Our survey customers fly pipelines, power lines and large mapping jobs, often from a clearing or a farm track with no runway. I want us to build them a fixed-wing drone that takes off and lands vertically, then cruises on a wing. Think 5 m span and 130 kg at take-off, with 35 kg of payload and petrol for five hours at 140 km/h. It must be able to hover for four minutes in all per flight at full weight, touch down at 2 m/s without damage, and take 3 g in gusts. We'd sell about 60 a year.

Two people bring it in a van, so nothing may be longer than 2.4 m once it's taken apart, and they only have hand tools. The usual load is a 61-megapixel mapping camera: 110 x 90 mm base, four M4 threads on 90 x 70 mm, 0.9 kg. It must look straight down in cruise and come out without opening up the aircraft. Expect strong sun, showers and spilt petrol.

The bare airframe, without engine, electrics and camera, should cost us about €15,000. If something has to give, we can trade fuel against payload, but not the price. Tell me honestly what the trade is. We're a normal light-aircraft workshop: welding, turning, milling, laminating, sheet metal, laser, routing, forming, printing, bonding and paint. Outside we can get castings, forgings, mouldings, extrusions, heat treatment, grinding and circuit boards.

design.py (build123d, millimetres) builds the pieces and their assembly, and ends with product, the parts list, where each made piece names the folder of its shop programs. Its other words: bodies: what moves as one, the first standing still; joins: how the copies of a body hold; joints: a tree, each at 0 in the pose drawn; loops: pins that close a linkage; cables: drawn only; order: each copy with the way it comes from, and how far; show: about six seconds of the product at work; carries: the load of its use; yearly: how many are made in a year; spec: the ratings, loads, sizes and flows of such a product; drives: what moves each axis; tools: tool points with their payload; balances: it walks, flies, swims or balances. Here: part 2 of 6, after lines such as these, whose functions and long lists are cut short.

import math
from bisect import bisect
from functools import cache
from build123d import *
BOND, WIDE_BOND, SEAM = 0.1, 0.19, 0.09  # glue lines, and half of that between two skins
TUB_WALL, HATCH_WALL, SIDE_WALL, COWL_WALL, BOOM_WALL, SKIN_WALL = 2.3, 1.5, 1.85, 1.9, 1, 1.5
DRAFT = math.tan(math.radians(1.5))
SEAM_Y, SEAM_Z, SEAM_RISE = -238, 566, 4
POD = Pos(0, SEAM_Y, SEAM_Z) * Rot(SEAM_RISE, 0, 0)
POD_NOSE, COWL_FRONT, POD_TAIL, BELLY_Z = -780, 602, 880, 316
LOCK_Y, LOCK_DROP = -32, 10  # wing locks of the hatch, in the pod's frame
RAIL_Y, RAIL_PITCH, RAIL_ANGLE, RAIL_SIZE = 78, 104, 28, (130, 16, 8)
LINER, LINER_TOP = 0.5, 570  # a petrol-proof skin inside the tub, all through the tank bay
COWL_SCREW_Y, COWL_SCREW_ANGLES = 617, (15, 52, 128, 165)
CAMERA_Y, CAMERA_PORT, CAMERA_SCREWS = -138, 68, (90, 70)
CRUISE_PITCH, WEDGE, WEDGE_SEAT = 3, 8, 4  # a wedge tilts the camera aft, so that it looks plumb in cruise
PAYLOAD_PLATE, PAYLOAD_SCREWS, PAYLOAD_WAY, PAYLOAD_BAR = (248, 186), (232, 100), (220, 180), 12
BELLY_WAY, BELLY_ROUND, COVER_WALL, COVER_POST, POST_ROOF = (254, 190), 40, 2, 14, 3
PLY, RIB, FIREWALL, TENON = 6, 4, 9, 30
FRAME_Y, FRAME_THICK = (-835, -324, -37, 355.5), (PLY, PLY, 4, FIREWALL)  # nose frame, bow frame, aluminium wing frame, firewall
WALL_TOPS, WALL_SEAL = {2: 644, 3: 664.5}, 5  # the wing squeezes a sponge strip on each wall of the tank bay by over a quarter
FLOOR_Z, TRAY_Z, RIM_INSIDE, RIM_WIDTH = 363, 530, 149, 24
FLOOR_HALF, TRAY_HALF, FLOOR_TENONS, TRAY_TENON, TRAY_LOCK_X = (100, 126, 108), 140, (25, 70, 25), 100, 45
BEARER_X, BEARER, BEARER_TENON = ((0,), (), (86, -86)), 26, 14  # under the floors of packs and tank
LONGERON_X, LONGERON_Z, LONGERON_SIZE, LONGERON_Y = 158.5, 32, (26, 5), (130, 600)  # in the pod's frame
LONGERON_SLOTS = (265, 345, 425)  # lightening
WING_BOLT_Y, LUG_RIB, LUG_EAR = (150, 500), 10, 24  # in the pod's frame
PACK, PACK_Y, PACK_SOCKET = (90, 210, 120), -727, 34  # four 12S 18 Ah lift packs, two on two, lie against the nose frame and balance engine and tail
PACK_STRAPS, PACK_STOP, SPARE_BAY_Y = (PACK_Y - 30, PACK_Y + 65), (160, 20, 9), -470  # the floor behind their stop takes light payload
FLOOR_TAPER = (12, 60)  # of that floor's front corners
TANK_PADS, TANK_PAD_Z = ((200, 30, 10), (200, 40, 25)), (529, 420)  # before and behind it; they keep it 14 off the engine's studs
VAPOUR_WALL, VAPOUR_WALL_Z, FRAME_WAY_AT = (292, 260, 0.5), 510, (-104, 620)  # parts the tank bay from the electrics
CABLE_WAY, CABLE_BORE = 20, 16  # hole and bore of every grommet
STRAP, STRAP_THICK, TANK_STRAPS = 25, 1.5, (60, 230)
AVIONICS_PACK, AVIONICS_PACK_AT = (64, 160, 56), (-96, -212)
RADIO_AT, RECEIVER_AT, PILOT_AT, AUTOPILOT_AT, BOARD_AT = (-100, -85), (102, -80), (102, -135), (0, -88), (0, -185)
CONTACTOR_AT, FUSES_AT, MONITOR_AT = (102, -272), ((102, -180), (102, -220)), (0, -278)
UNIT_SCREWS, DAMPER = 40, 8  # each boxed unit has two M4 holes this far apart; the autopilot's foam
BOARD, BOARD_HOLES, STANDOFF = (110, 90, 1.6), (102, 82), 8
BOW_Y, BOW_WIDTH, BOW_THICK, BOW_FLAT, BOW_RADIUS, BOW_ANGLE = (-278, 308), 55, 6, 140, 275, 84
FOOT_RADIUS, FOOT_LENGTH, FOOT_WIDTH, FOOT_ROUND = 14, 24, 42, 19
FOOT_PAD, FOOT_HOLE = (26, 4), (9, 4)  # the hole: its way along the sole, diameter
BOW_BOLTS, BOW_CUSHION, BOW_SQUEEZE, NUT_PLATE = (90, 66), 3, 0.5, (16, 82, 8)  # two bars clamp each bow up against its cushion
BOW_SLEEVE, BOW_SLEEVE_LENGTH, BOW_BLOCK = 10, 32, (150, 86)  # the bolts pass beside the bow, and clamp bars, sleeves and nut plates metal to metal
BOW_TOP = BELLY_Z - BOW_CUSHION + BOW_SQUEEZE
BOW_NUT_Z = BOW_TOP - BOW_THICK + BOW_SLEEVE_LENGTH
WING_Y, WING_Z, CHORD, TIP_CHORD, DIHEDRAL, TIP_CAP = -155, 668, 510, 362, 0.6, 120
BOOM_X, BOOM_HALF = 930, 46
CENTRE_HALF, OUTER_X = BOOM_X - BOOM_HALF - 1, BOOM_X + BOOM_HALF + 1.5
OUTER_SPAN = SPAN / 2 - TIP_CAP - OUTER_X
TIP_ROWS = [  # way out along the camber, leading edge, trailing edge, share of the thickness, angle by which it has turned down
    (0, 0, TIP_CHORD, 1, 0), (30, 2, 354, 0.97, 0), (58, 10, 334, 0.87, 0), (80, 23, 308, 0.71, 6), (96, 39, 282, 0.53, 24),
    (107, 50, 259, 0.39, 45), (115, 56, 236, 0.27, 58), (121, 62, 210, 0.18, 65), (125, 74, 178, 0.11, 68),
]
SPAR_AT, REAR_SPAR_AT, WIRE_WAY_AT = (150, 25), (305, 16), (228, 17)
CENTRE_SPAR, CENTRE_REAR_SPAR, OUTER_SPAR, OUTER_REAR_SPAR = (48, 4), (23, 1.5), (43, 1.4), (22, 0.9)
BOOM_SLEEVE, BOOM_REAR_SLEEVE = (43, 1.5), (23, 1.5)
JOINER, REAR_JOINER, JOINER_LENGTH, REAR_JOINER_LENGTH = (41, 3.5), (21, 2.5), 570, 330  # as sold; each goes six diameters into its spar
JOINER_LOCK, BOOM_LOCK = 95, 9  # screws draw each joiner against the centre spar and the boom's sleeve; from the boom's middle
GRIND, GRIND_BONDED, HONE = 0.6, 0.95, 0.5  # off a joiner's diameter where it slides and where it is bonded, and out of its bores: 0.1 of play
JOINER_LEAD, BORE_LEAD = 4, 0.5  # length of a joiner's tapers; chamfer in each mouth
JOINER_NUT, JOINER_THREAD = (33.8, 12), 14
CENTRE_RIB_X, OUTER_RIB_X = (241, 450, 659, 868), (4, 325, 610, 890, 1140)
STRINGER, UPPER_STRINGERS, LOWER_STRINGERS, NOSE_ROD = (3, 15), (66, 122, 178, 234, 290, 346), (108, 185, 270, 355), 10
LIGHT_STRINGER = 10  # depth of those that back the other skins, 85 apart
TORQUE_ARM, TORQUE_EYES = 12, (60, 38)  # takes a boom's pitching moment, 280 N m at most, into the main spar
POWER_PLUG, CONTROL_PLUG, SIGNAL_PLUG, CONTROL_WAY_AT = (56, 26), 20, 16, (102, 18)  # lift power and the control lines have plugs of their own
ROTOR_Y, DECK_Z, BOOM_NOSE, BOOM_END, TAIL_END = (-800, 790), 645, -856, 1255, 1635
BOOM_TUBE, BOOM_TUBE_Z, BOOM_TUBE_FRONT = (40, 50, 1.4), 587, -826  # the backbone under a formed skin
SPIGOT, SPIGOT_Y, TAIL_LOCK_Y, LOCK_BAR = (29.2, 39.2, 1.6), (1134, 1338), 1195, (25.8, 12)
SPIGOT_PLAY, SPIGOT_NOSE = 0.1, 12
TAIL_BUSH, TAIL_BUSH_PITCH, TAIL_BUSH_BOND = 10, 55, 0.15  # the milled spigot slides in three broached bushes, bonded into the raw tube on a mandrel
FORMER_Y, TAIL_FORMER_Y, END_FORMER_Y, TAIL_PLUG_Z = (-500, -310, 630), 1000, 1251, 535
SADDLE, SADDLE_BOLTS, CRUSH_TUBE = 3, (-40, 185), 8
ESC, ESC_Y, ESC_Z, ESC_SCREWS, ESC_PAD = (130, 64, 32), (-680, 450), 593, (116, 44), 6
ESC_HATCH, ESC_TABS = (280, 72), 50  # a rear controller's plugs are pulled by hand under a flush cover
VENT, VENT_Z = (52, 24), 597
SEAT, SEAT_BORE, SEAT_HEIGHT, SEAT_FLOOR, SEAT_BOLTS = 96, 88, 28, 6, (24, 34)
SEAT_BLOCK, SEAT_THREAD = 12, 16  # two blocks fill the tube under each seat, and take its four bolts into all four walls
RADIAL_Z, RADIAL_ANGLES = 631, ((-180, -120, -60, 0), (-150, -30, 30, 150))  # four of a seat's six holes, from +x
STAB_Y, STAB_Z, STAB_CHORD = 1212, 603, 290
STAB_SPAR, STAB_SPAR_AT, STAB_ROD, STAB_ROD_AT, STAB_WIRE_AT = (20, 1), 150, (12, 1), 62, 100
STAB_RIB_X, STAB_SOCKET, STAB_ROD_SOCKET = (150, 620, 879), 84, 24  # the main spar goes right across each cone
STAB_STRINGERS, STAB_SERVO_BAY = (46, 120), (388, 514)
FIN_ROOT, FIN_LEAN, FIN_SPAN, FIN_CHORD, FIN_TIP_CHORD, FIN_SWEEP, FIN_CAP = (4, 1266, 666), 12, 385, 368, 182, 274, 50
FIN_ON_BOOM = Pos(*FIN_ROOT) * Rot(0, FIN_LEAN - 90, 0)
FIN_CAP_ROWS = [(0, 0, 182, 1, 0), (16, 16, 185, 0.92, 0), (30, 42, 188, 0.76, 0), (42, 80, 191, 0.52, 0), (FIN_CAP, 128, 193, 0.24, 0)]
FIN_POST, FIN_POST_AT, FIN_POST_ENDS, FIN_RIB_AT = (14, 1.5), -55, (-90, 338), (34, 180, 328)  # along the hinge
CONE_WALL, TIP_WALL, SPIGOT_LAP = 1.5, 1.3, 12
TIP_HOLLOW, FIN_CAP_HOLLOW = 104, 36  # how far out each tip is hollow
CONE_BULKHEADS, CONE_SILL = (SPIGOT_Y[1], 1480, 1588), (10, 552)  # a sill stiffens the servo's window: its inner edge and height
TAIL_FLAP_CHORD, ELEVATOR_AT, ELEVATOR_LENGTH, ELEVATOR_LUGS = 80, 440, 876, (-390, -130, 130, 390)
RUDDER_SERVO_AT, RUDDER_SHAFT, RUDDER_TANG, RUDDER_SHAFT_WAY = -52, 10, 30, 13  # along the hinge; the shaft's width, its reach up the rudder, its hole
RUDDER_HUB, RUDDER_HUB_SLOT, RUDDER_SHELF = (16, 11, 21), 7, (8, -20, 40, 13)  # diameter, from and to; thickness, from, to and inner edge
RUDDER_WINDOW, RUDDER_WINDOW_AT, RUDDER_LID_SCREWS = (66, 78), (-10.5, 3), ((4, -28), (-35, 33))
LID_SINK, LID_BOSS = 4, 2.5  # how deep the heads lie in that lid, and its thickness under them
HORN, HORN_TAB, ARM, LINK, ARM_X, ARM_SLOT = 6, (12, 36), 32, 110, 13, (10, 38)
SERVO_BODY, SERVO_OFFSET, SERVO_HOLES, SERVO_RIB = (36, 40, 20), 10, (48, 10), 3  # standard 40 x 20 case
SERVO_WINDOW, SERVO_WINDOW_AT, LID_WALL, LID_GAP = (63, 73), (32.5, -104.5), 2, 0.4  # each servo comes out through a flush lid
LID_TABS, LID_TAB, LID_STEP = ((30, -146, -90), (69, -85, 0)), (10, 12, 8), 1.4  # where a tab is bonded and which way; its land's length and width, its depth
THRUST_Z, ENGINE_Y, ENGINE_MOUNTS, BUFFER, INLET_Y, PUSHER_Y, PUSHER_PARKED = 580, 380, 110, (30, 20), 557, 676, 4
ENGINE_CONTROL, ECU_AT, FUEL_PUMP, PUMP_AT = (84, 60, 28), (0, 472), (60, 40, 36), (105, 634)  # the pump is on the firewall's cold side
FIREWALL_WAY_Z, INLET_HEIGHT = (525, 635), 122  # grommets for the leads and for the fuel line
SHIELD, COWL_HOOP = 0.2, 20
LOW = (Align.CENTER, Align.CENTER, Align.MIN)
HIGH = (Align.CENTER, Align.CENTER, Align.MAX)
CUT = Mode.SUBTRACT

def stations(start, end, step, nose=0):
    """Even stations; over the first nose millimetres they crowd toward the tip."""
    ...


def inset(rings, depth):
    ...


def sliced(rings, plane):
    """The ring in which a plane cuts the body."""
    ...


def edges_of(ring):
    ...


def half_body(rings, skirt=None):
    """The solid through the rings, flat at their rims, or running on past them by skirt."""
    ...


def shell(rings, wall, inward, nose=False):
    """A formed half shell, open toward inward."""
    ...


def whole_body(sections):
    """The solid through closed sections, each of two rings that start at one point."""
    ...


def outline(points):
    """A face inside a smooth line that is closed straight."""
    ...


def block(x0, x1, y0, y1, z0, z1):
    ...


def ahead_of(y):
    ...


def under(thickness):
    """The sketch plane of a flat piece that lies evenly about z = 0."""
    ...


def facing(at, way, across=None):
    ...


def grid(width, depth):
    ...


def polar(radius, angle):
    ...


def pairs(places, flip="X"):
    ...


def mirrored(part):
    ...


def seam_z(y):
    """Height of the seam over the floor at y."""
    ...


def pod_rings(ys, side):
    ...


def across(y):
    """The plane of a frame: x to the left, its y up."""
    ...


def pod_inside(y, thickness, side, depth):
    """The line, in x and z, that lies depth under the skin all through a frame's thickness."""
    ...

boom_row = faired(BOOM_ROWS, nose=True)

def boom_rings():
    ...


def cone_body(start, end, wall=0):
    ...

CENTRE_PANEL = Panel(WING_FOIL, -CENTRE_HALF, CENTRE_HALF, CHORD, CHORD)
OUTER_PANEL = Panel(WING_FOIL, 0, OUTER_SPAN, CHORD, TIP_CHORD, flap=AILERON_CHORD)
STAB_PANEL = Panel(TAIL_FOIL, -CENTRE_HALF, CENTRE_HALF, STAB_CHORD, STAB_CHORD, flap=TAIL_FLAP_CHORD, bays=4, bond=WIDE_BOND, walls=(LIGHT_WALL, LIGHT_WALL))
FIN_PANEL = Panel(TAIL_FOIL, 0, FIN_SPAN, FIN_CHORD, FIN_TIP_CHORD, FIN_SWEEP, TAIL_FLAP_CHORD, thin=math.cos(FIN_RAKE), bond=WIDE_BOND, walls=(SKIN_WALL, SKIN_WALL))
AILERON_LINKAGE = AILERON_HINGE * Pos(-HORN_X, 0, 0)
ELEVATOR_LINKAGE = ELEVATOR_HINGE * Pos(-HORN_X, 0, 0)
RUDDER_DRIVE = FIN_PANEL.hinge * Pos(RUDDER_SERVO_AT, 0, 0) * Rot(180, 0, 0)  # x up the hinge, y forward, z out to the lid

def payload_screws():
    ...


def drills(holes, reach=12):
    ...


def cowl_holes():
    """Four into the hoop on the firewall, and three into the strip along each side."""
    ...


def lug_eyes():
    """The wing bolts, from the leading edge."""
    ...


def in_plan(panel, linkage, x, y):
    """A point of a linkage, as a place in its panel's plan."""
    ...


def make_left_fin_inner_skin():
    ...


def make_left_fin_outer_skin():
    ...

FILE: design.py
def make_right_fin_inner_skin():
    return mirrored(make_left_fin_inner_skin())


def make_right_fin_outer_skin():
    return mirrored(make_left_fin_outer_skin())


LIDS = {  # panel, linkage, the side with the window, and how far under the surface the tabs lie
    "Aileron": (OUTER_PANEL, AILERON_LINKAGE, -1, OUTER_PANEL.seat[-1]), "Elevator": (STAB_PANEL, ELEVATOR_LINKAGE, -1, STAB_PANEL.seat[-1]),
}


@cache
def lid_screws(surface):
    """Under the heads of a lid's screws: z out of the skin, x toward the window's edge."""
    panel, linkage, side, _ = LIDS[surface]
    body, places = half_body(panel.rings(side)), []
    for x, y, angle in LID_TABS:
        land = Plane(linkage * Location((x, y), angle))
        at, out = body.find_intersection_points(Axis((land.origin.X, land.origin.Y, 0), (0, 0, side)))[-1]
        places.append(facing(at, out, land.x_dir - out * out.dot(land.x_dir)) * Pos(-LID_TAB[0], 0, 0))
    return places


@cache
def make_left_lid(surface):
    panel, linkage, side, seat = LIDS[surface]
    with BuildPart() as lid:
        add(shell(panel.rings(side), LID_WALL, (0, 0, -side)))
        with BuildSketch():
            with Locations(in_plan(panel, linkage, *SERVO_WINDOW_AT)):
                RectangleRounded(*(size - 2 * LID_GAP for size in SERVO_WINDOW), 4)
            with Locations(in_plan(panel, linkage, ARM_X, -LINK)):
                RectangleRounded(*ARM_SLOT, 4, mode=CUT)
        extrude(amount=60 * side, mode=Mode.INTERSECT)
        with Locations(lid_screws(surface)):
            Cylinder(4, seat + LID_STEP, align=HIGH)
            Cylinder(1.7, 12, mode=CUT)
    return lid.part


def make_right_lid(surface):
    return mirrored(make_left_lid(surface))


def make_lid_tab():
    """Its land, on z = 0, is bonded under the skin; the lid's screw stands on its origin."""
    land, wide, deep = LID_TAB
    with BuildPart() as tab:
        with BuildSketch(across(wide / 2)):
            Polygon((-land / 2, -LID_STEP), (land / 2, -LID_STEP), (land / 2, 0), (1.5 * land, 0), (1.5 * land, -2), (land / 2, -deep), (-land / 2, -deep), align=None)
        extrude(amount=wide)
        Cylinder(1.1, 3 * deep, mode=CUT)
    return tab.part


def end_cap(panel, rows, hollow, rear):
    """A hollow printed tip, with a spigot that is bonded between the skins."""
    plane = Plane.YZ.offset(panel.end - SPIGOT_LAP)
    seat = panel.spigot(panel.end - SPIGOT_LAP, rear)
    with BuildPart() as cap:
        add(panel.cap(rows))
        with BuildSketch(plane):
            add(seat)
        extrude(amount=SPIGOT_LAP + 1)
        add(panel.cap(rows, TIP_WALL, hollow), mode=CUT)
        middle = seat.center()
        with BuildSketch(plane):  # lightening, and the powder's way out
            with Locations((middle.X, middle.Y)):
                SlotOverall(0.55 * seat.bounding_box().size.X, 0.45 * seat.bounding_box().size.Y)
        extrude(amount=SPIGOT_LAP + 4, mode=CUT)
    return cap.part


@cache
def make_left_wing_tip():  # its lip is an undercut for the skins' moulds, so it is printed and bonded on flush
    return end_cap(OUTER_PANEL, TIP_ROWS, TIP_HOLLOW, TIP_CHORD - 60)


def make_right_wing_tip():
    return mirrored(make_left_wing_tip())


BEACON_AT = Pos(FIN_SPAN + FIN_CAP + BOND, FIN_SWEEP + 152, 0) * Rot(0, 90, 0)


@cache
def make_fin_tip():  # a printed piece of its own
    with BuildPart() as tip:
        add(end_cap(FIN_PANEL, FIN_CAP_ROWS, FIN_CAP_HOLLOW, FIN_SWEEP + FIN_TIP_CHORD - TAIL_FLAP_CHORD - 16))
        with Locations(BEACON_AT):
            Cylinder(1.3, 16, align=HIGH, mode=CUT)
    return tip.part


# ---------------------------------------------------------------- Boom shells and tail cones


def on_boom(at):
    """A place in the wing's section, as y and z on the boom."""
    return WING_Y + at[0], WING_Z + at[1]


def radial_screws():
    """The heads of the screws round both motor seats, on the boom."""
    return [Pos(0, y, RADIAL_Z) * Rot(0, 0, angle) * facing((SEAT / 2, 0, 0), (1, 0, 0)) for y, angles in zip(ROTOR_Y, RADIAL_ANGLES) for angle in angles]


def boom_holes(inner):
    holes = [(place * Pos(0, 0, 16), 8) for place in radial_screws() if place.position.X > 0]
    holes += [(Pos(0, y, DECK_Z + 10), SEAT_BORE + 1) for y in ROTOR_Y]
    spar_y = on_boom(SPAR_AT)[0]
    locks = facing((BOOM_HALF, TAIL_LOCK_Y, BOOM_TUBE_Z), (1, 0, 0)), Pos(BOOM_LOCK, spar_y, boom_row(spar_y)[2])
    return holes + [(place, 9.5) for place in (locks[:1] if inner else locks)]


def boom_side_windows(inner):
    with BuildSketch(Plane.YZ.offset(28)) as windows:
        for at, (d, _) in ((SPAR_AT, BOOM_SLEEVE), (REAR_SPAR_AT, BOOM_REAR_SLEEVE)):
            with Locations(on_boom(at)):
                Circle(d / 2 + BOND)
        with Locations(on_boom(WIRE_WAY_AT)):
            RectangleRounded(POWER_PLUG[0] + 1, POWER_PLUG[1] + 1, 5.5) if inner else Circle(SIGNAL_PLUG / 2 + 0.5)
        if inner:
            with Locations(on_boom(CONTROL_WAY_AT)):
                Circle(CONTROL_PLUG / 2 + 0.5)
            with Locations((ESC_Y[0], ESC_Z)):
                RectangleRounded(ESC[0] + 1, ESC[1] + 1, 6.5)
            with Locations((ESC_Y[1], ESC_Z)):
                RectangleRounded(*ESC_HATCH, 4)
            with Locations((ROTOR_Y[1], VENT_Z)):
                SlotOverall(VENT[0] + 2 * BOND, VENT[1] + 2 * BOND)
    return windows.sketch


@cache
def boom_shell():
    return shell(boom_rings(), BOOM_WALL, (-1, 0, 0), nose=True)


@cache
def boom_half(inner):
    """The half that faces +x: the left boom's outer one, or the right boom's inner one."""
    with BuildPart() as half:
        add(boom_shell())
        add(ahead_of(BOOM_END), mode=Mode.INTERSECT)
        extrude(boom_side_windows(inner), 40, mode=CUT)
        add(drills(boom_holes(inner), 16), mode=CUT)
    return half.part


def make_left_boom_outer_half():
    return boom_half(False)


def make_left_boom_inner_half():
    return mirrored(boom_half(True))


def make_right_boom_outer_half():
    return mirrored(boom_half(False))


def make_right_boom_inner_half():
    return boom_half(True)


FIN_POST_ON_BOOM = FIN_ON_BOOM * FIN_PANEL.hinge * Pos(0, FIN_POST_AT, 0) * Rot(0, 90, 0)


RUDDER_ON_BOOM = FIN_ON_BOOM * RUDDER_DRIVE


@cache
def rudder_lid_screws():
    """Under their heads, in the boom's frame."""
    body, drive = cone_body(BOOM_END + 1, TAIL_END), Plane(RUDDER_ON_BOOM)
    skin = [max(drive.to_local_coords(at).Z for at, _ in body.find_intersection_points(Axis(drive.from_local_coords(spot), drive.z_dir))) for spot in RUDDER_LID_SCREWS]
    return [RUDDER_ON_BOOM * Pos(*spot, round(z) - LID_SINK) for spot, z in zip(RUDDER_LID_SCREWS, skin)]


def rudder_window(gap=0):
    with BuildPart() as way:
        with BuildSketch(Plane(RUDDER_ON_BOOM).offset(8)):
            with Locations(RUDDER_WINDOW_AT):
                RectangleRounded(*(size - 2 * gap for size in RUDDER_WINDOW), 4)
        extrude(amount=70)
    return way.part


def rudder_lid_tabs(rise):
    """From each screw to the window's nearest edge, and on into the wall."""
    with BuildPart() as tabs:
        with Locations([at * Pos(0, math.copysign(4, y), -LID_BOSS - LID_TAB[2]) for at, (_, y) in zip(rudder_lid_screws(), RUDDER_LID_SCREWS)]):
            Box(10, 18, LID_TAB[2] + rise, align=LOW)
    return tabs.part


@cache
def make_left_rudder_lid():
    (thick, aft, fore, inner), (_, long, wide) = RUDDER_SHELF, SERVO_BODY
    with BuildPart() as inside:
        add(block(-thick, 0, aft, fore, -inner, 70).moved(RUDDER_ON_BOOM))
        with Locations([at * Pos(0, 0, -LID_BOSS) for at in rudder_lid_screws()]):
            Cylinder(5, 20, align=LOW)
    with BuildPart() as lid:
        add(cone_body(BOOM_END + 1, TAIL_END))
        add(rudder_window(LID_GAP).fuse(block(-thick, 0, aft, fore, -inner, 10).moved(RUDDER_ON_BOOM)), mode=Mode.INTERSECT)
        add(cone_body(BOOM_END + 4, TAIL_END - 26, LID_WALL).cut(inside.part), mode=CUT)
        with Locations(RUDDER_ON_BOOM * Pos(0, SERVO_OFFSET, 0)):
            Box(3 * thick, long + 0.6, wide + 0.6, mode=CUT)
        with Locations([RUDDER_ON_BOOM * facing((0, y + LINK, z), (1, 0, 0)) for y, z in servo_holes()]):
            Cylinder(1.15, 3 * thick, mode=CUT)
        with Locations(rudder_lid_screws()):
            Cylinder(3.3, 20, align=LOW, mode=CUT)
            Cylinder(1.7, 12, mode=CUT)
    return lid.part


def make_right_rudder_lid():
    return mirrored(make_left_rudder_lid())


def fin_root():
    """The fairing that blends the fin into the cone."""
    fin, sections = Plane(FIN_ON_BOOM), []
    for share in (0, 0.25, 0.5, 0.75, 1):
        pair = []
        for side in (1, -1):
            ring = []
            for k, p in enumerate(FIN_PANEL.ring(0, side)):
                u = p.Y / FIN_CHORD
                top = fin.from_local_coords((-BOND, p.Y, p.Z - side * (SEAM - 0.4 * u)))
                flare = (1 - share) ** 2
                ring.append(Vector(top.X - (1 - share) * FIN_ROOT[0] + flare * 0.45 * (top.X - FIN_ROOT[0]), top.Y - 8 * flare * (1 - u), 642 + (top.Z - 642) * share))
            pair.append(ring)
        sections.append(pair)
    return whole_body(sections)

@cache
def make_left_tail_cone():  # printed in one with the fin's root
    front, (wide, high, _) = BOOM_END + 1, SPIGOT
    stab_sockets = [(STAB_Y + STAB_ROD_AT, STAB_ROD[0], STAB_ROD_SOCKET), (STAB_Y + STAB_SPAR_AT, STAB_SPAR[0], STAB_SOCKET)]
    with BuildPart() as webs:  # sockets and bulkheads
        add(block(-wide / 2 - 3, wide / 2 + 3, front, SPIGOT_Y[1] + 3, BOOM_TUBE_Z - high / 2 - 3, BOOM_TUBE_Z + high / 2 + 3))
        add([block(-60, 60, y, y + 2, 480, 660) for y in CONE_BULKHEADS])
        add(block(-1, 1, front, CONE_BULKHEADS[1] + 2, 560, 660))
        add(block(CONE_SILL[0], 60, *CONE_BULKHEADS[1:], CONE_SILL[1], CONE_SILL[1] + 2))
        add(rudder_lid_tabs(20))
        for y, d, deep in stab_sockets:
            with Locations(facing((deep + 24 - BOOM_HALF, y, STAB_Z), (-1, 0, 0))):
                Cylinder(d / 2 + 4, deep + 36, align=LOW)
        with Locations(FIN_POST_ON_BOOM * Pos(0, 0, FIN_POST_ENDS[0] - 3)):
            Cylinder(FIN_POST[0] / 2 + 3, 100, align=LOW)
        with Locations([facing((0, y, 525), (0, 1, 0)) for y in CONE_BULKHEADS]):
            Cylinder(16, 10, mode=CUT)
    with BuildPart() as cone:
        add(cone_body(front, TAIL_END))
        add(fin_root())
        with BuildSketch(Plane(FIN_ON_BOOM * Plane.YZ.offset(-2).location)):
            add(FIN_PANEL.spigot(0, FIN_CHORD - TAIL_FLAP_CHORD - 40))
        extrude(amount=SPIGOT_LAP + 2)
        add(cone_body(front + 3, TAIL_END - 26, CONE_WALL).cut(webs.part), mode=CUT)
        add(block(-wide / 2 - WIDE_BOND, wide / 2 + WIDE_BOND, front - 1, SPIGOT_Y[1], BOOM_TUBE_Z - high / 2 - WIDE_BOND, BOOM_TUBE_Z + high / 2 + WIDE_BOND), mode=CUT)
        for y, d, deep in stab_sockets:
            with Locations(facing((deep - BOOM_HALF, y, STAB_Z), (-1, 0, 0))):
                Cylinder(d / 2 + BOND, deep + 16, align=LOW, mode=CUT)
        with Locations(FIN_POST_ON_BOOM * Pos(0, 0, FIN_POST_ENDS[0])):
            Cylinder(FIN_POST[0] / 2 + BOND, 140, align=LOW, mode=CUT)
        with BuildSketch(Plane(FIN_ON_BOOM * Plane.YZ.offset(SPIGOT_LAP).location)):  # hollow root, and the beacon's lead
            with Locations((125, 0)):
                SlotOverall(150, 22)
        extrude(amount=-45, mode=CUT)
        with Locations(facing((0, front, TAIL_PLUG_Z), (0, 1, 0))):
            Cylinder(SIGNAL_PLUG / 2 + BOND, 10, mode=CUT)
        with Locations(facing((-BOOM_HALF, STAB_Y + STAB_WIRE_AT, STAB_Z), (1, 0, 0))):  # the elevator servo's lead
            Cylinder(6, 10, mode=CUT)
        add(rudder_window().cut(rudder_lid_tabs(0)), mode=CUT)
        with Locations(rudder_lid_screws()):
            Cylinder(1.1, LID_BOSS + LID_TAB[2] + 1, align=HIGH, mode=CUT)
        with Locations(RUDDER_ON_BOOM * Plane.YZ.location):
            Cylinder(RUDDER_SHAFT_WAY / 2, 4 - RUDDER_SERVO_AT, align=LOW, mode=CUT)
    return cone.part


def make_right_tail_cone():
    return mirrored(make_left_tail_cone())


# ---------------------------------------------------------------- Pod structure


BEARER_Z = FLOOR_Z - PLY / 2 - BEARER / 2


def frame_part(index, top=None, windows=(), holes=()):
    """A frame: the tub's inside up to the rim, or with top on up between the pod's sides."""
    y, thickness = FRAME_Y[index], FRAME_THICK[index]
    least = 0.73 * thickness  # the narrowest slot that the laser cuts
    rim_low, mortise = seam_z(y - thickness / 2) - PLY - 0.4, max(PLY + 2 * BOND, least)
    floors = [k for k in (index - 1, index) if 0 <= k < len(FLOOR_HALF)]
    mortises = [(s * FLOOR_TENONS[k], FLOOR_Z) for k in floors for s in (-1, 1)] + [(s * TRAY_TENON, TRAY_Z) for s in (-1, 1) if index == 2]
    with BuildPart() as frame:
        with BuildSketch(under(thickness)):
            add(outline(pod_inside(y, thickness, -1, TUB_WALL + BOND)))
            add(block(-200, 200, rim_low, 700, -1, 0).faces().sort_by(Axis.Z)[-1], mode=CUT)
            if top:
                rim_high, bar = seam_z(y + thickness / 2) + 0.3, seam_z(y) + LONGERON_Z / math.cos(math.radians(SEAM_RISE))
                add(outline(pod_inside(y, thickness, 1, SIDE_WALL + WIDE_BOND)))
                with Locations((0, (rim_low + rim_high) / 2)):
                    Rectangle(2 * (RIM_INSIDE - BOND), 2 * PLY)
                with Locations([(s * (RIM_INSIDE - BOND + 25), (rim_low + rim_high) / 2) for s in (-1, 1)]):
                    Rectangle(50, rim_high - rim_low, mode=CUT)
                with Locations((0, top + 100)):
                    Rectangle(400, 200, mode=CUT)
                slot = max(LONGERON_SIZE[1] + 2 * BOND, least)
                with Locations([(s * (LONGERON_X - LONGERON_SIZE[1] / 2 - BOND + slot / 2), bar) for s in (-1, 1)]):
                    Rectangle(slot, LONGERON_SIZE[0] + 1, mode=CUT)
            with Locations(mortises):
                Rectangle(TENON + 2 * BOND, mortise, mode=CUT)
            with Locations([(x, BEARER_Z) for k in floors for x in BEARER_X[k]]):
                Rectangle(mortise, BEARER_TENON + 2 * BOND, mode=CUT)
            if 1 in floors:
                with Locations([(s * PAYLOAD_SCREWS[0] / 2, FLOOR_Z + (PLY + PAYLOAD_BAR) / 2) for s in (-1, 1)]):
                    Rectangle(PAYLOAD_BAR + 2 * BOND, PAYLOAD_BAR + 2 * BOND, mode=CUT)
            if index == 1:  # the tray lies on this edge, and slides out over it
                with Locations((0, TRAY_Z - PLY / 2 + 30)):
                    Rectangle(2 * TRAY_HALF + 4, 60, mode=CUT)
            for x, z, wide, high in windows:
                with Locations((x, z)):
                    RectangleRounded(wide, high, min(wide, high) / 4, mode=CUT)
            for x, z, d in holes:
                with Locations((x, z)):
                    Circle(d / 2, mode=CUT)
        extrude(amount=thickness)
    return frame.part


def make_nose_frame():
    return frame_part(0, windows=[(0, 438, 140, 96)])


def make_bow_frame():
    return frame_part(1, windows=[(0, 440, 260, 100)])


def make_wing_frame():
    return frame_part(2, WALL_TOPS[2], windows=[(0, 450, 270, 124), (25, 588, 200, 84)], holes=[(*FRAME_WAY_AT, CABLE_WAY)])


def make_vapour_wall():
    """Shuts the wing frame's windows."""
    with BuildSketch() as face:
        with Locations((0, VAPOUR_WALL_Z)):
            RectangleRounded(*VAPOUR_WALL[:2], 12)
    return rib(face.sketch, VAPOUR_WALL[2], [(*FRAME_WAY_AT, CABLE_WAY + 6)])


def make_tank_pad(rear):
    with BuildSketch() as face:
        RectangleRounded(*TANK_PADS[rear][:2], 6)
    return rib(face.sketch, TANK_PADS[rear][2])


def unit_screws(at):
    return [(at[0] + s * UNIT_SCREWS / 2, at[1]) for s in (-1, 1)]


def firewall_holes(mount, way):
    holes = [(x, THRUST_Z + z, mount) for x, z in grid(ENGINE_MOUNTS, ENGINE_MOUNTS)] + [(0, z, way) for z in FIREWALL_WAY_Z]
    return holes + [(x, z, 4.5) for at in (ECU_AT, PUMP_AT) for x, z in unit_screws(at)]


def make_firewall():
    return frame_part(3, WALL_TOPS[3], holes=firewall_holes(8.6, CABLE_WAY))


def make_wall_seal(index):
    """Lies along a wall's top edge, from one pod side to the other."""
    with BuildSketch() as face:
        add(outline(pod_inside(FRAME_Y[index], FRAME_THICK[index], 1, SIDE_WALL)))
        with Locations((0, WALL_TOPS[index] + WALL_SEAL / 2)):
            Rectangle(400, WALL_SEAL, mode=Mode.INTERSECT)
    return rib(face.sketch, FRAME_THICK[index])


def make_heat_shield():
    """Faces the firewall toward the engine, and shuts the whole pod from the belly up to the cowl."""
    y = FRAME_Y[3] + FIREWALL / 2
    lower, upper = (pod_inside(y, 1, side, wall + WIDE_BOND) for side, wall in ((-1, TUB_WALL), (1, COWL_WALL)))
    with BuildSketch() as face:
        with BuildLine():
            Spline(lower)
            Spline(upper[1:-1])
            Line(lower[0], upper[1])
            Line(lower[-1], upper[-2])
        make_face()
    return rib(face.sketch, SHIELD, firewall_holes(BUFFER[0] + 2, CABLE_WAY + 6))


def bay(index):
    """The faces of the frames before and behind a floor, and their thicknesses."""
    ahead, behind = FRAME_THICK[index:index + 2]
    return FRAME_Y[index] + ahead / 2, FRAME_Y[index + 1] - behind / 2, ahead, behind


def shelf(index, half, tenon, notches=(), slots=(), holes=(), lap=0):
    """A floor between two frames, with two tenons in each; the tray laps over the front one."""
    front, back, ahead, behind = bay(index)
    with BuildPart() as floor:
        with BuildSketch(under(PLY)):
            with Locations((0, (front - lap + back) / 2)):
                Rectangle(2 * half, back - front + lap)
            with Locations([(s * tenon, (front - ahead + back + behind) / 2) for s in (-1, 1)]):
                Rectangle(TENON, back + behind - front + ahead)
            for x, y in notches:
                with Locations((x + 20, y), (-x - 20, y)):
                    Rectangle(40, STRAP + 2, mode=CUT)
            for x, y, wide, long in slots:
                with Locations((x, y)):
                    RectangleRounded(wide, long, min(wide, long) / 4, mode=CUT)
            for x, y, d in holes:
                with Locations((x, y)):
                    Circle(d / 2, mode=CUT)
        extrude(amount=PLY)
    return floor.part


def make_battery_floor():
    half, front, (narrow, long) = FLOOR_HALF[0], bay(0)[0], FLOOR_TAPER
    with BuildPart() as floor:
        add(shelf(0, half, FLOOR_TENONS[0], [(PACK[0] - 4, y) for y in PACK_STRAPS], [(s * 45, y, 50, 160) for s in (-1, 1) for y in (PACK_Y, SPARE_BAY_Y)]))
        with BuildSketch(under(PLY)):
            Polygon((half - narrow, front), (half, front), (half, front + long), align=None)
            mirror(about=Plane.YZ)
        extrude(amount=PLY, mode=CUT)
    return floor.part


def make_pack_stop():
    with BuildSketch() as face:
        RectangleRounded(*PACK_STOP[:2], 3)
    return rib(face.sketch, PACK_STOP[2])


def make_payload_floor():
    return shelf(1, FLOOR_HALF[1], FLOOR_TENONS[1], slots=[(0, CAMERA_Y, *PAYLOAD_WAY)], holes=[(x, y, 5.5) for x, y in payload_screws()])


def make_payload_plate():
    with BuildSketch() as face:
        RectangleRounded(*PAYLOAD_PLATE, BELLY_ROUND - 2)
    holes = [(0, 0, CAMERA_PORT), *((x, y, 10) for x, y in grid(*CAMERA_SCREWS)), *((x, y, 5.5) for x, y in grid(*PAYLOAD_SCREWS))]
    return rib(face.sketch, PLY, holes)


ON_WEDGE = Pos(0, 0, WEDGE) * Rot(CRUISE_PITCH, 0, 0)


def make_camera_wedge():
    """Bonded on the payload's plate."""
    with BuildPart() as wedge:
        with BuildSketch():
            RectangleRounded(CAMERA_SCREWS[0] + 14, CAMERA_SCREWS[1] + 14, 7)
            RectangleRounded(CAMERA_SCREWS[0], CAMERA_SCREWS[1], 24, mode=CUT)
        extrude(amount=2 * WEDGE)
        split(bisect_by=Plane(ON_WEDGE), keep=Keep.BOTTOM)
        with Locations([ON_WEDGE * Pos(x, y, -WEDGE_SEAT) for x, y in grid(*CAMERA_SCREWS)]):
            Cylinder(2.25, 20, mode=CUT)
            Cylinder(4, 20, align=HIGH, mode=CUT)
    return wedge.part


def payload_bar_ends():
    front, back, ahead, behind = bay(1)
    return front - ahead - CAMERA_Y, back + behind - CAMERA_Y


def make_payload_bar():
    """Runs through both frames beside the floor's opening, with the threads for the payload."""
    half = PAYLOAD_BAR / 2
    with BuildPart() as bar:
        add(block(-half, half, *payload_bar_ends(), -half, half))
        with Locations([(0, s * PAYLOAD_SCREWS[1] / 2) for s in (-1, 1)]):
            Hole(2.5)
    return bar.part


def make_tank_floor():
    return shelf(2, FLOOR_HALF[2], FLOOR_TENONS[2], slots=[(s * 50, 125, 60, 240) for s in (-1, 1)])


def make_bearer(index):
    """Stiffens a floor, with a tenon in each frame and a notch for each strap; x is the pod's y."""
    front, back, ahead, behind = bay(index)
    with BuildPart() as bearer:
        with BuildSketch(under(PLY)):
            with Locations(((front + back) / 2, 0)):
                Rectangle(back - front, BEARER)
            with Locations(((front - ahead + back + behind) / 2, 0)):
                Rectangle(back + behind - front + ahead, BEARER_TENON)
            if index == 0:  # it follows the belly's rise
                Polygon((front, -BEARER / 2), (front + 100, -BEARER / 2), (front, -BEARER_TENON / 2), align=None, mode=CUT)
            for y in (PACK_STRAPS, (), TANK_STRAPS)[index]:
                with Locations((y, BEARER / 2)):
                    Rectangle(STRAP + 2, 2 * STRAP_THICK + 1, mode=CUT)
        extrude(amount=PLY)
    return bearer.part


def board_screws():
    return [(BOARD_AT[0] + x, BOARD_AT[1] + y) for x, y in grid(*BOARD_HOLES)]


TRAY_UNITS = (RADIO_AT, RECEIVER_AT, PILOT_AT, CONTACTOR_AT, *FUSES_AT, MONITOR_AT)
TRAY_LOCKS = [(s * TRAY_LOCK_X, bay(1)[0] + LOCK_BAR[1] / 2) for s in (1, -1)]


def make_avionics_tray():
    x, y = AVIONICS_PACK_AT
    slots = [(x + s * (AVIONICS_PACK[0] / 2 + 2), y, 6, STRAP + 4) for s in (-1, 1)] + [(-100, -122, 40, 16), (*BOARD_AT, 80, 60), (x, y, 36, 110)]
    holes = [(x, y, 4.5) for at in TRAY_UNITS for x, y in unit_screws(at)] + [(x, y, 3.4) for x, y in board_screws()]
    return shelf(1, TRAY_HALF, TRAY_TENON, slots=slots, holes=holes + [(*at, 5.5) for at in TRAY_LOCKS], lap=PLY)


RIM_END, HOOK_Y = FRAME_Y[3] + FIREWALL / 2 - SEAM_Y, -690


def make_hatch_rim():
    """A horseshoe just under the seam, with a bar across the nose for the hatch's hook."""
    ys = stations(POD_NOSE + 1.5, RIM_END, 40, nose=200)
    rings = inset(pod_rings(ys, -1), TUB_WALL + BOND)
    edge = [a + (b - a) * ((-PLY - BOND - a.Z) / (b.Z - a.Z)) for a, b in ((ring[k], ring[k + 1]) for ring in rings for k in [sum(p.Z > -PLY - BOND for p in ring[:14]) - 1])]
    edge = [(p.X, p.Y) for p in edge[1:]]
    inner = [(min(x - RIM_WIDTH, RIM_INSIDE), y) for x, y in edge if HOOK_Y + 40 < y < -160]
    inner = [(inner[0][0] - 12, HOOK_Y + 24), *inner, (RIM_INSIDE, -140), (RIM_INSIDE, RIM_END + 5)]
    with BuildPart() as rim:
        with BuildSketch(under(PLY)):
            add(outline([*edge[::-1], *((-x, y) for x, y in edge)]))
            Polygon(*inner, *((-x, y) for x, y in inner[::-1]), align=None, mode=CUT)
            with Locations((0, POD_NOSE)):
                Rectangle(100, 18, mode=CUT)
            with Locations((0, HOOK_Y - 27)):
                RectangleRounded(60, 54, 6, mode=CUT)
            with Locations([(s * 182, LOCK_Y - 9) for s in (-1, 1)]):  # the hatch's tabs slide in here
                Rectangle(40, 50, mode=CUT)
        extrude(amount=PLY)
    return rim.part


HOOK_REACH = 12


def make_hatch_hook():
    """Hooks under the rim's bar as the hatch slides aft; x is the pod's y."""
    crown = [ring[14] for ring in inset(pod_rings(stations(HOOK_Y - 40, HOOK_Y + 70, 10), 1), HATCH_WALL + 0.15)][1:-1]
    front, rear = crown[0].Y, crown[-1].Y
    with BuildPart() as hook:
        with BuildSketch(under(PLY)):
            with BuildLine():
                Spline([(p.Y, p.Z) for p in crown])
                Polyline((rear, crown[-1].Z), (rear, crown[-1].Z - 14), (HOOK_Y - 1, 20), (HOOK_Y - 1, -PLY - 0.2), (HOOK_Y + HOOK_REACH - 4, -PLY - 0.2),
                         (HOOK_Y + HOOK_REACH, -PLY - 2), (HOOK_Y + HOOK_REACH, -PLY - 16), (front, -PLY - 16), (front, crown[0].Z))
            make_face()
        extrude(amount=PLY)
    return hook.part


def make_hatch_tab():
    """Bonded in the hatch, it hangs inside the tub and holds the lock's nut; z points outward."""
    seam = LOCK_DROP
    with BuildPart() as tab:
        with BuildSketch(Plane.YZ.offset(-12)):
            Polygon((-11, -TUB_WALL - 0.2), (seam + 0.5, -TUB_WALL - 0.2), (seam + 1.5, -HATCH_WALL - 0.2), (seam + 26, -HATCH_WALL - 0.2 - 50 * DRAFT),
                    (seam + 26, -8), (seam, -11), (-11, -11), align=None)
        extrude(amount=24)
        Cylinder(2.75, 30, mode=CUT)
        with BuildSketch(Plane.XY.offset(-11)):
            RegularPolygon(4.1, 6, major_radius=False)
        extrude(amount=4.7, mode=CUT)
    return tab.part


def make_lock_wing():
    with BuildPart() as wing:
        Cylinder(9, 8, align=LOW)
        with BuildSketch(Plane.XY.offset(1.5)):
            Polygon((0, 6), (-33, 10), (-33, -10), (0, -6), (33, -10), (33, 10), align=None)
        extrude(amount=9.5)
        fillet(wing.edges().filter_by(Axis.Z).filter_by(lambda e: abs(e.center().X) > 30), 5)
        Cylinder(2.7, 30, mode=CUT)
        with BuildSketch(Plane.XY.offset(5)):
            RegularPolygon(4.15, 6, major_radius=False)
        extrude(amount=10, mode=CUT)
    return wing.part


def make_longeron():
    """x is the pod's y."""
    with BuildPart() as bar:
        with BuildSketch(under(LONGERON_SIZE[1])):
            with Locations((sum(LONGERON_Y) / 2, 0)):
                RectangleRounded(LONGERON_Y[1] - LONGERON_Y[0], LONGERON_SIZE[0], 3)
            with Locations([(y, 0) for y in WING_BOLT_Y]):
                Circle(4.25, mode=CUT)
            with Locations([(y, 0) for y in LONGERON_SLOTS]):
                SlotOverall(65, 10, mode=CUT)
        extrude(amount=LONGERON_SIZE[1])
    return bar.part


RAIL_HOLES = [(x, 0) for x in (-RAIL_PITCH / 2, RAIL_PITCH / 2, -26, 0, 26)]


def make_payload_rail():
    with BuildPart() as rail:
        Box(*RAIL_SIZE, align=HIGH)
        with Locations(RAIL_HOLES):
            Hole(2)
    return rail.part


def make_bow_block(rear):
    """Fills the belly from above a bow to the nearest frame, and holds the bow's nut plates."""
    y = BOW_Y[rear]
    start, end = (-BOW_BLOCK[1] / 2, bay(2)[1] - BOND - y) if rear else (bay(1)[0] + BOND - y, BOW_BLOCK[1] / 2)
    with BuildPart() as seat:
        with BuildSketch(across(end)):
            add(outline(pod_inside(y + (start + end) / 2, end - start, -1, TUB_WALL + BOND + rear * (LINER + BOND))))
            with Locations((0, FLOOR_Z - PLY / 2 - 30)):
                Rectangle(BOW_BLOCK[0], 60, mode=Mode.INTERSECT)
            with Locations((0, 340)):
                RectangleRounded(66, 32, 8, mode=CUT)
            with Locations([(s * 64, 341) for s in (-1, 1)]):
                RectangleRounded(16, 30, 6, mode=CUT)
        extrude(amount=end - start)
        with Locations([(x, dy, BOW_NUT_Z) for x, dy in grid(*BOW_BOLTS)]):
            Cylinder(BOW_SLEEVE / 2 + 0.25, 80, mode=CUT)
        with BuildSketch(Plane.XY.offset(BOW_NUT_Z)):
            with Locations([(s * BOW_BOLTS[0] / 2, 0) for s in (-1, 1)]):
                RectangleRounded(NUT_PLATE[0] + 0.4, NUT_PLATE[1] + 0.4, 3)
        extrude(amount=30, mode=CUT)
    return seat.part


def bolt_bar(hole):
    with BuildSketch() as face:
        RectangleRounded(*NUT_PLATE[:2], 3)
    return rib(face.sketch, NUT_PLATE[2], [(0, s * BOW_BOLTS[1] / 2, hole) for s in (-1, 1)])


def make_nut_plate():
    return bolt_bar(6)


def make_bow_clamp():
    return bolt_bar(6.6)


def make_cowl_hoop():
    """Bonded to the firewall's shield; the cowl's screws bite in it."""
    y, long = FRAME_Y[3] + FIREWALL / 2 + SHIELD, COWL_HOOP
    with BuildPart() as hoop:
        add(shell(inset(pod_rings(stations(COWL_FRONT - 20, COWL_FRONT + 50, 14), 1), COWL_WALL + 0.15), 10, (0, 0, -1)).moved(POD))
        add(block(-200, 200, y, y + long, seam_z(y) + 6, 720), mode=Mode.INTERSECT)
        add(drills([(POD * place, 2.8) for place, _ in cowl_holes()[:len(COWL_SCREW_ANGLES)]], 16), mode=CUT)
    return hoop.part


# ---------------------------------------------------------------- Landing gear


def bow_path():
    """Half of the bow's outer face: the end of the arch, the end of the leg, the end of the foot's bend, and the leg's normal."""
    centre = Vector(BOW_FLAT, BOW_TOP - BOW_RADIUS)
    out, down = Vector(polar(1, 90 - BOW_ANGLE)), Vector(polar(1, -BOW_ANGLE))
    knee = centre + out * BOW_RADIUS
    sole = FOOT_PAD[1] + BOW_THICK
    ankle = knee + down * ((sole + FOOT_RADIUS * (1 - out.Y) - knee.Y) / down.Y)
    return knee, ankle, Vector(ankle.X + FOOT_RADIUS * out.X, sole), out


def foot_centre():
    return Vector(bow_path()[2].X + FOOT_HOLE[0], 0, FOOT_PAD[1])


def bow_half_width(x):
    """Full under the pod, and tapering in plan to the knees."""
    share = (abs(x) - BOW_FLAT) / (bow_path()[0].X - BOW_FLAT)
    return (BOW_WIDTH + (FOOT_WIDTH - BOW_WIDTH) * min(max(share, 0), 1)) / 2


def foot_holes():
    return [(place, FOOT_HOLE[1]) for place in pairs([facing(foot_centre(), (0, 0, -1))])]


@cache
def make_landing_bow():
    knee, ankle, instep, out = bow_path()
    thick, toe = Vector(0, BOW_THICK), instep + Vector(FOOT_LENGTH, 0)
    with BuildPart() as bow:
        with BuildSketch(across(BOW_WIDTH / 2)):
            with BuildLine():
                Line((0, BOW_TOP), (BOW_FLAT, BOW_TOP))
                RadiusArc((BOW_FLAT, BOW_TOP), knee, BOW_RADIUS)
                Line(knee, ankle)
                RadiusArc(ankle, instep, -FOOT_RADIUS)
                Polyline(instep, toe, toe - thick, instep - thick)
                RadiusArc(instep - thick, ankle - out * BOW_THICK, FOOT_RADIUS + BOW_THICK)
                Line(ankle - out * BOW_THICK, knee - out * BOW_THICK)
                RadiusArc(knee - out * BOW_THICK, Vector(BOW_FLAT, BOW_TOP) - thick, BOW_THICK - BOW_RADIUS)
                Polyline(Vector(BOW_FLAT, BOW_TOP) - thick, Vector(0, BOW_TOP) - thick, (0, BOW_TOP))
            make_face()
            mirror(about=Plane.YZ)
        extrude(amount=BOW_WIDTH)
        with BuildSketch() as plan:
            edge = [(x, bow_half_width(x)) for x in (-toe.X, -knee.X, -BOW_FLAT, BOW_FLAT, knee.X, toe.X)]
            Polygon(*((x, -y) for x, y in edge), *edge[::-1], align=None)
            fillet(plan.vertices().filter_by(lambda v: abs(v.X) > instep.X), FOOT_ROUND)
        extrude(amount=BELLY_Z, mode=Mode.INTERSECT)
        add(drills(foot_holes(), BOW_THICK + 2), mode=CUT)
    return bow.part


def make_bow_cushion():
    with BuildPart() as cushion:
        with BuildSketch(under(BOW_CUSHION)):
            RectangleRounded(110, BOW_BLOCK[1] - 2, 6)
            with Locations(grid(*BOW_BOLTS)):
                Circle(BOW_SLEEVE / 2 + 0.25, mode=CUT)
        extrude(amount=BOW_CUSHION)
    return cushion.part


def make_foot_pad():
    with BuildPart() as pad:
        with BuildSketch(under(FOOT_PAD[1])):
            Circle(FOOT_PAD[0] / 2)
        extrude(amount=FOOT_PAD[1])
    return pad.part


# ---------------------------------------------------------------- Spars, ribs and formers


OUTER_TUBE_X = OUTER_X + 0.5
SLEEVE_LENGTH = OUTER_TUBE_X - CENTRE_HALF  # the sleeves butt on both spars
STAB_SPAR_HALF, STAB_ROD_HALF = (BOOM_X - BOOM_HALF + deep - BOND for deep in (STAB_SOCKET, STAB_ROD_SOCKET))
TUBES = {  # section, length, holes through the top wall
    "Centre spar": (CENTRE_SPAR, 2 * CENTRE_HALF, [(CENTRE_HALF + s * (BOOM_X - JOINER_LOCK), 5.5) for s in (-1, 1)]),
    "Centre rear spar": (CENTRE_REAR_SPAR, 2 * CENTRE_HALF, []),
    "Outer spar": (OUTER_SPAR, OUTER_RIB_X[-1] + 10, []),
    "Outer rear spar": (OUTER_REAR_SPAR, OUTER_RIB_X[1] + 10, []),
    "Joiner": (JOINER, JOINER_LENGTH, [(JOINER_LENGTH / 2 + x, 5.2) for x in (-JOINER_LOCK, BOOM_LOCK)]),
    "Rear joiner": (REAR_JOINER, REAR_JOINER_LENGTH, []),
    "Boom sleeve": (BOOM_SLEEVE, SLEEVE_LENGTH, [(BOOM_X + BOOM_LOCK - CENTRE_HALF, 5.5)]),
    "Boom rear sleeve": (BOOM_REAR_SLEEVE, SLEEVE_LENGTH, []),
    "Stabiliser spar": (STAB_SPAR, 2 * STAB_SPAR_HALF, []),
    "Stabiliser front spar": (STAB_ROD, 2 * STAB_ROD_HALF, []),
    "Fin post": (FIN_POST, FIN_POST_ENDS[1] - FIN_POST_ENDS[0], []),
}
GROUND = ("Joiner", "Rear joiner")
HONED = {"Centre spar": 240, "Centre rear spar": 120, "Boom sleeve": SLEEVE_LENGTH, "Boom rear sleeve": SLEEVE_LENGTH}  # how far in


def joiner_profile(name):
    """Length and radius: a lead-in, the part that slides, and a taper down to the part that is bonded in the outer wing."""
    (d, _), length, _ = TUBES[name]
    step = length / 2 + OUTER_TUBE_X - BOOM_X
    slides, bonded = (d - GRIND) / 2, (d - GRIND_BONDED) / 2
    return [(0, bonded), (JOINER_LEAD, slides), (step - JOINER_LEAD, slides), (step, bonded), (length, bonded)]


def make_tube(name):
    """A round tube along x from 0."""
    (d, wall), length, holes = TUBES[name]
    outside, bore = d / 2, d / 2 - wall
    outer, inner = [(0, outside), (length, outside)], [(length, bore), (0, bore)]
    if name in GROUND:
        outer = joiner_profile(name)
    if name in HONED:
        honed, deep = bore + HONE / 2, HONED[name]
        mouth = [(0, honed + BORE_LEAD), (BORE_LEAD, honed), *[(deep, honed), (deep, bore)] * (deep < length)]
        inner = [*((length - x, r) for x, r in mouth), *mouth[::-1]]
    with BuildPart() as piece:
        with BuildSketch():
            Polygon(*outer, *inner, align=None)
        revolve(axis=Axis.X)
        for x, hole in holes:
            with Locations((x, 0, 0)):
                Cylinder(hole / 2, d, align=LOW, mode=CUT)
    return piece.part


BOTH_SIDES = (1, 0, 0), (-1, 0, 0)
BOX_TUBES = {  # section, length, and holes: x, y, the way that their wall faces, diameter
    "Boom tube": (BOOM_TUBE, BOOM_END - BOOM_TUBE_FRONT, [
        *((x, y + dy - BOOM_TUBE_FRONT, (0, 0, 1), 5.5) for y in ROTOR_Y for x, dy in grid(*SEAT_BOLTS)),
        *((0, y - BOOM_TUBE_FRONT, way, CRUSH_TUBE + 0.2) for y in SADDLE_BOLTS for way in BOTH_SIDES), *((0, TAIL_LOCK_Y - BOOM_TUBE_FRONT, way, 5.5) for way in BOTH_SIDES)]),
    "Tail spigot": (SPIGOT, SPIGOT_Y[1] - SPIGOT_Y[0], [(0, TAIL_LOCK_Y - SPIGOT_Y[0], way, 5.2) for way in BOTH_SIDES]),
}


@cache
def make_box_tube(name):
    """Along y from 0."""
    (wide, high, wall), length, holes = BOX_TUBES[name]
    with BuildPart() as piece:
        with BuildSketch(across(length)):
            Rectangle(wide, high)
            Rectangle(wide - 2 * wall, high - 2 * wall, mode=CUT)
        extrude(amount=length)
        for x, y, way, d in holes:
            with Locations(facing((x, y, 0), way)):
                Cylinder(d / 2, high, align=LOW, mode=CUT)
    return piece.part


TAIL_BUSH_FACE = [size - 2 * (BOOM_TUBE[2] + TAIL_BUSH_BOND) for size in BOOM_TUBE[:2]]


@cache
def make_tail_bush():
    with BuildPart() as bush:
        with BuildSketch(under(TAIL_BUSH)):
            RectangleRounded(*TAIL_BUSH_FACE, 1)
            Rectangle(*(size + SPIGOT_PLAY for size in SPIGOT[:2]), mode=CUT)
        extrude(amount=TAIL_BUSH)
        Cylinder(2.75, BOOM_TUBE[0], rotation=(0, 90, 0), mode=CUT)
    return bush.part


def make_spigot_nose():
    """Leads a tail spigot into its boom; z points forward."""
    wide, high, wall = SPIGOT
    with BuildPart() as nose:
        with BuildSketch():
            RectangleRounded(wide - 0.6, high - 0.6, 1)
        with BuildSketch(Plane.XY.offset(SPIGOT_NOSE)):
            RectangleRounded(wide - 7, high - 7, 3)
        loft()
        with BuildSketch():
            RectangleRounded(wide - 2 * (wall + BOND), high - 2 * (wall + BOND), 1)
        extrude(amount=-SPIGOT_NOSE)
        with BuildSketch():
            RectangleRounded(wide - 11, high - 11, 2)
        extrude(amount=SPIGOT_NOSE, both=True, mode=CUT)
    return nose.part


SEAT_BLOCK_FACE = [size - 2 * (BOOM_TUBE[2] + BOND) for size in BOOM_TUBE[:2]]


def seat_block_face():
    wide, high = SEAT_BLOCK_FACE
    with BuildSketch() as face:
        RectangleRounded(wide, high, 1)
        with Locations((0, -high / 2 + 5)):
            RectangleRounded(wide - 10, high - SEAT_THREAD - 7, 3, align=(Align.CENTER, Align.MIN), mode=CUT)
    return face.sketch


@cache
def make_seat_block():
    """Bonded across the boom's tube, with two threads toward +y."""
    with BuildPart() as seat:
        with BuildSketch(under(SEAT_BLOCK)):
            add(seat_block_face())
        extrude(amount=SEAT_BLOCK)
        with Locations([along_y(SEAT_BLOCK_FACE[1] / 2, s * SEAT_BOLTS[0] / 2) for s in (-1, 1)]):
            Cylinder(2.5, SEAT_THREAD, align=HIGH, mode=CUT)
    return seat.part


def make_lock_bar():
    """Bonded across a tail spigot or under the tray, it gives the lock screws their thread."""
    long, side = LOCK_BAR
    with BuildPart() as bar:
        Box(long, side, side)
        Cylinder(2.5, long, rotation=(0, 90, 0), mode=CUT)
    return bar.part


def make_joiner_nut():
    """Bonded in a joiner, with its thread toward +y."""
    d, thick = JOINER_NUT
    with BuildPart() as nut:
        Cylinder(d / 2, thick)
        with Locations(along_y(d / 2)):
            Cylinder(2.5, JOINER_THREAD + 3, align=HIGH, mode=CUT)
    return nut.part

def rib(face, thickness, holes=(), pockets=()):
    """holes: x, y, diameter; pockets: x, y, width, height, corner radius."""
    with BuildPart() as piece:
        with BuildSketch(under(thickness)):
            add(face)
            for x, y, d in holes:
                with Locations((x, y)):
                    Circle(d / 2, mode=CUT)
            for x, y, wide, high, corner in pockets:
                with Locations((x, y)):
                    RectangleRounded(wide, high, corner, mode=CUT) if corner else Rectangle(wide, high, mode=CUT)
        extrude(amount=thickness)
    return piece.part


CENTRE_SEATS = [(*SPAR_AT, CENTRE_SPAR[0] + 2 * BOND), (*REAR_SPAR_AT, CENTRE_REAR_SPAR[0] + 2 * BOND)]


def skin_line(panel, x, side):
    """The line on which ribs and stringers meet a skin, at station x."""
    return edges_of(sliced(inset(panel.rings(side), panel.seat[side]), Plane.YZ.offset(x)))[0]


STRINGERS = {  # panel, the ribs at its ends, and the side and place of each
    "Centre stringer": (CENTRE_PANEL, CENTRE_RIB_X[0], CENTRE_RIB_X[-1], [*((1, y) for y in UPPER_STRINGERS), *((-1, y) for y in LOWER_STRINGERS)]),
    "Long stringer": (OUTER_PANEL, OUTER_RIB_X[0], OUTER_RIB_X[3], [(1, y) for y in UPPER_STRINGERS[:3]]),
    "Short stringer": (OUTER_PANEL, OUTER_RIB_X[0], OUTER_RIB_X[2], [(1, y) for y in UPPER_STRINGERS[3:5]]),
}
LIGHT_STRINGERS = {
    "Belly stringer": (OUTER_PANEL, OUTER_RIB_X[0], OUTER_SPAN - SPIGOT_LAP - 4.5, [(-1, LOWER_STRINGERS[0])]),
    "Middle stringer": (OUTER_PANEL, OUTER_RIB_X[0], OUTER_RIB_X[2], [(-1, y) for y in LOWER_STRINGERS[1:3]]),
    "Root stringer": (OUTER_PANEL, OUTER_RIB_X[0], OUTER_RIB_X[1], [(side, LOWER_STRINGERS[3]) for side in (1, -1)]),
    "Tip stringer": (OUTER_PANEL, OUTER_RIB_X[3], OUTER_SPAN - SPIGOT_LAP - 4.5, [(side, 195) for side in (1, -1)]),
    "Stabiliser stringer": (STAB_PANEL, -STAB_RIB_X[-1], STAB_RIB_X[-1], [(side, STAB_STRINGERS[0]) for side in (1, -1)]),
    "Stabiliser middle stringer": (STAB_PANEL, -STAB_SERVO_BAY[0], STAB_SERVO_BAY[0], [(side, STAB_STRINGERS[1]) for side in (1, -1)]),
    "Stabiliser end stringer": (STAB_PANEL, STAB_SERVO_BAY[1], STAB_RIB_X[-1], [(side, STAB_STRINGERS[1]) for side in (1, -1)]),
}
STRINGERS.update(LIGHT_STRINGERS)


def stringer_depth(name):
    return LIGHT_STRINGER if name in LIGHT_STRINGERS else STRINGER[1]


@cache
def stringer_places(name):
    """In their panel, at the middle of the edge on the skin: x along it, y out of the skin."""
    panel, start, end, rows = STRINGERS[name]
    places = []
    for side, y in rows:
        lines = [skin_line(panel, x, side) for x in (start, end)]
        a, b = (line.distance_to_with_closest_points(Edge.make_line((x, y, -99), (x, y, 99)))[1] for line, x in zip(lines, (start, end)))
        aft = lines[0].tangent_at(a) + lines[1].tangent_at(b)
        along = (b - a).normalized()
        places.append(facing((a + b) / 2, (aft - along * aft.dot(along)) * -side, along) * Pos(0, panel.bond - BOND - 0.04, 0))
    return places


@cache
def make_stringer(name):
    _, start, end, _ = STRINGERS[name]
    with BuildPart() as stringer:
        with BuildSketch(under(STRINGER[0])):
            Rectangle(end - start + RIB, stringer_depth(name), align=(Align.CENTER, Align.MAX))
        extrude(amount=STRINGER[0])
    return stringer.part


def stringer_notches(panel, x):
    """What is cut from a rib at station x for the stringers that pass it."""
    with BuildSketch() as notches:
        for name, (owner, start, end, _) in STRINGERS.items():
            for edge in map(Plane, stringer_places(name)) if owner is panel and start <= x <= end else ():
                at = edge.origin + edge.x_dir * ((x - edge.origin.X) / edge.x_dir.X)
                with Locations(Location((at.Y, at.Z), math.degrees(math.atan2(edge.y_dir.Z, edge.y_dir.Y)))):
                    Rectangle(2 * (stringer_depth(name) + 1.5 * BOND), STRINGER[0] + 2 * BOND)
    return notches.sketch


NOSE_RODS = {"Centre nose rod": (CENTRE_PANEL, CENTRE_RIB_X[0] - RIB / 2, CENTRE_RIB_X[-1] + RIB / 2),
             "Outer nose rod": (OUTER_PANEL, OUTER_RIB_X[0] - RIB / 2, OUTER_SPAN - SPIGOT_LAP - 2.5)}


@cache
def nose_rod_ends(name):
    """It lies as far forward as both skins allow."""
    panel, *ends = NOSE_RODS[name]
    r, points = NOSE_ROD / 2, []
    for x in ends:
        nose = [p for side in (1, -1) for p in skin_line(panel, x, side).positions([k / 2000 for k in range(60)])]
        y, z = min((max(p.Y + math.sqrt(r * r - (p.Z - z) ** 2) for p in nose if abs(p.Z - z) < r), z) for z in (k / 10 for k in range(-30, 11)))
        points.append(Vector(x, y, z))
    return points


def nose_rod_place(name):
    a, b = nose_rod_ends(name)
    return facing((a + b) / 2, (b - a).cross(Vector(0, 1, 0)), b - a)


def make_nose_rod(name):
    """Backs the seam at the leading edge, in a fillet of filled epoxy."""
    _, start, end = NOSE_RODS[name]
    with BuildPart() as rod:
        Cylinder(NOSE_ROD / 2, end - start, rotation=(0, 90, 0))
    return rod.part


def wing_rib(panel, x, rear, rod):
    """A rib's outline, with a round seat for the nose rod and a notch for each stringer."""
    a, b = nose_rod_ends(rod)
    with BuildSketch() as face:
        add(panel.inside(Plane.YZ.offset(x), RIB, rear))
        with Locations(tuple(a + (b - a) * ((x - a.X) / (b.X - a.X)))[1:]):
            Circle(NOSE_ROD / 2 + BOND, mode=CUT)
            with Locations((NOSE_ROD / 4, 0)):
                Rectangle(99, 99, align=(Align.MAX, Align.CENTER), mode=CUT)
        add(stringer_notches(panel, x), mode=CUT)
    return face.sketch


WIRE_WINDOW = (*WIRE_WAY_AT, POWER_PLUG[0] + 2 * BOND, POWER_PLUG[1] + 2 * BOND, 5 + BOND)


@cache
def make_centre_rib():
    face = wing_rib(CENTRE_PANEL, CENTRE_RIB_X[0], CHORD - 36, "Centre nose rod")
    return rib(face, RIB, [*CENTRE_SEATS, (*CONTROL_WAY_AT, CONTROL_PLUG + 2 * BOND)], [WIRE_WINDOW, (60, 5, 46, 28, 13), (398, 8, 56, 14, 6)])


@cache
def make_torque_arm():
    """Ties the spars' ends together, against the last rib."""
    (front, rear), (big, small) = (Vector(at) for at in (SPAR_AT, REAR_SPAR_AT)), (d / 2 for d in TORQUE_EYES)
    way = rear - front
    slant, spread = math.degrees(math.atan2(way.Y, way.X)), math.degrees(math.acos((big - small) / way.length))
    with BuildSketch() as face:
        Polygon(*(at + Vector(polar(r, slant + s * spread)) for at, r, s in ((front, big, -1), (rear, small, -1), (rear, small, 1), (front, big, 1))), align=None)
        for at, r in ((front, big), (rear, small)):
            with Locations(at):
                Circle(r)
    return rib(face.sketch, TORQUE_ARM, CENTRE_SEATS, [WIRE_WINDOW])


@cache
def make_lug_rib():
    """Hangs the pod from both spars by two ears."""
    eyes = lug_eyes()
    with BuildSketch() as face:
        add(CENTRE_PANEL.inside(Plane.YZ, LUG_RIB, eyes[1][0] + 20))
        with Locations((eyes[0][0] - 120, 0)):
            Rectangle(200, 200, mode=CUT)
        for y, z in eyes:
            with Locations((y, z)):
                Circle(LUG_EAR / 2)
                Rectangle(LUG_EAR, -z, align=(Align.CENTER, Align.MIN))
    pockets = [(WIRE_WAY_AT[0] + 5, 18, 96, 52, 16), (87, 14, 58, 46, 16), (358, 12, 62, 24, 10)]
    return rib(face.sketch, LUG_RIB, CENTRE_SEATS + [(y, z, 8) for y, z in eyes], pockets)


def in_outer(at, x):
    """A level line through the centre wing, where it passes the outer panel's station x."""
    return at[0], at[1] / math.cos(math.radians(DIHEDRAL)) - x * math.tan(math.radians(DIHEDRAL))
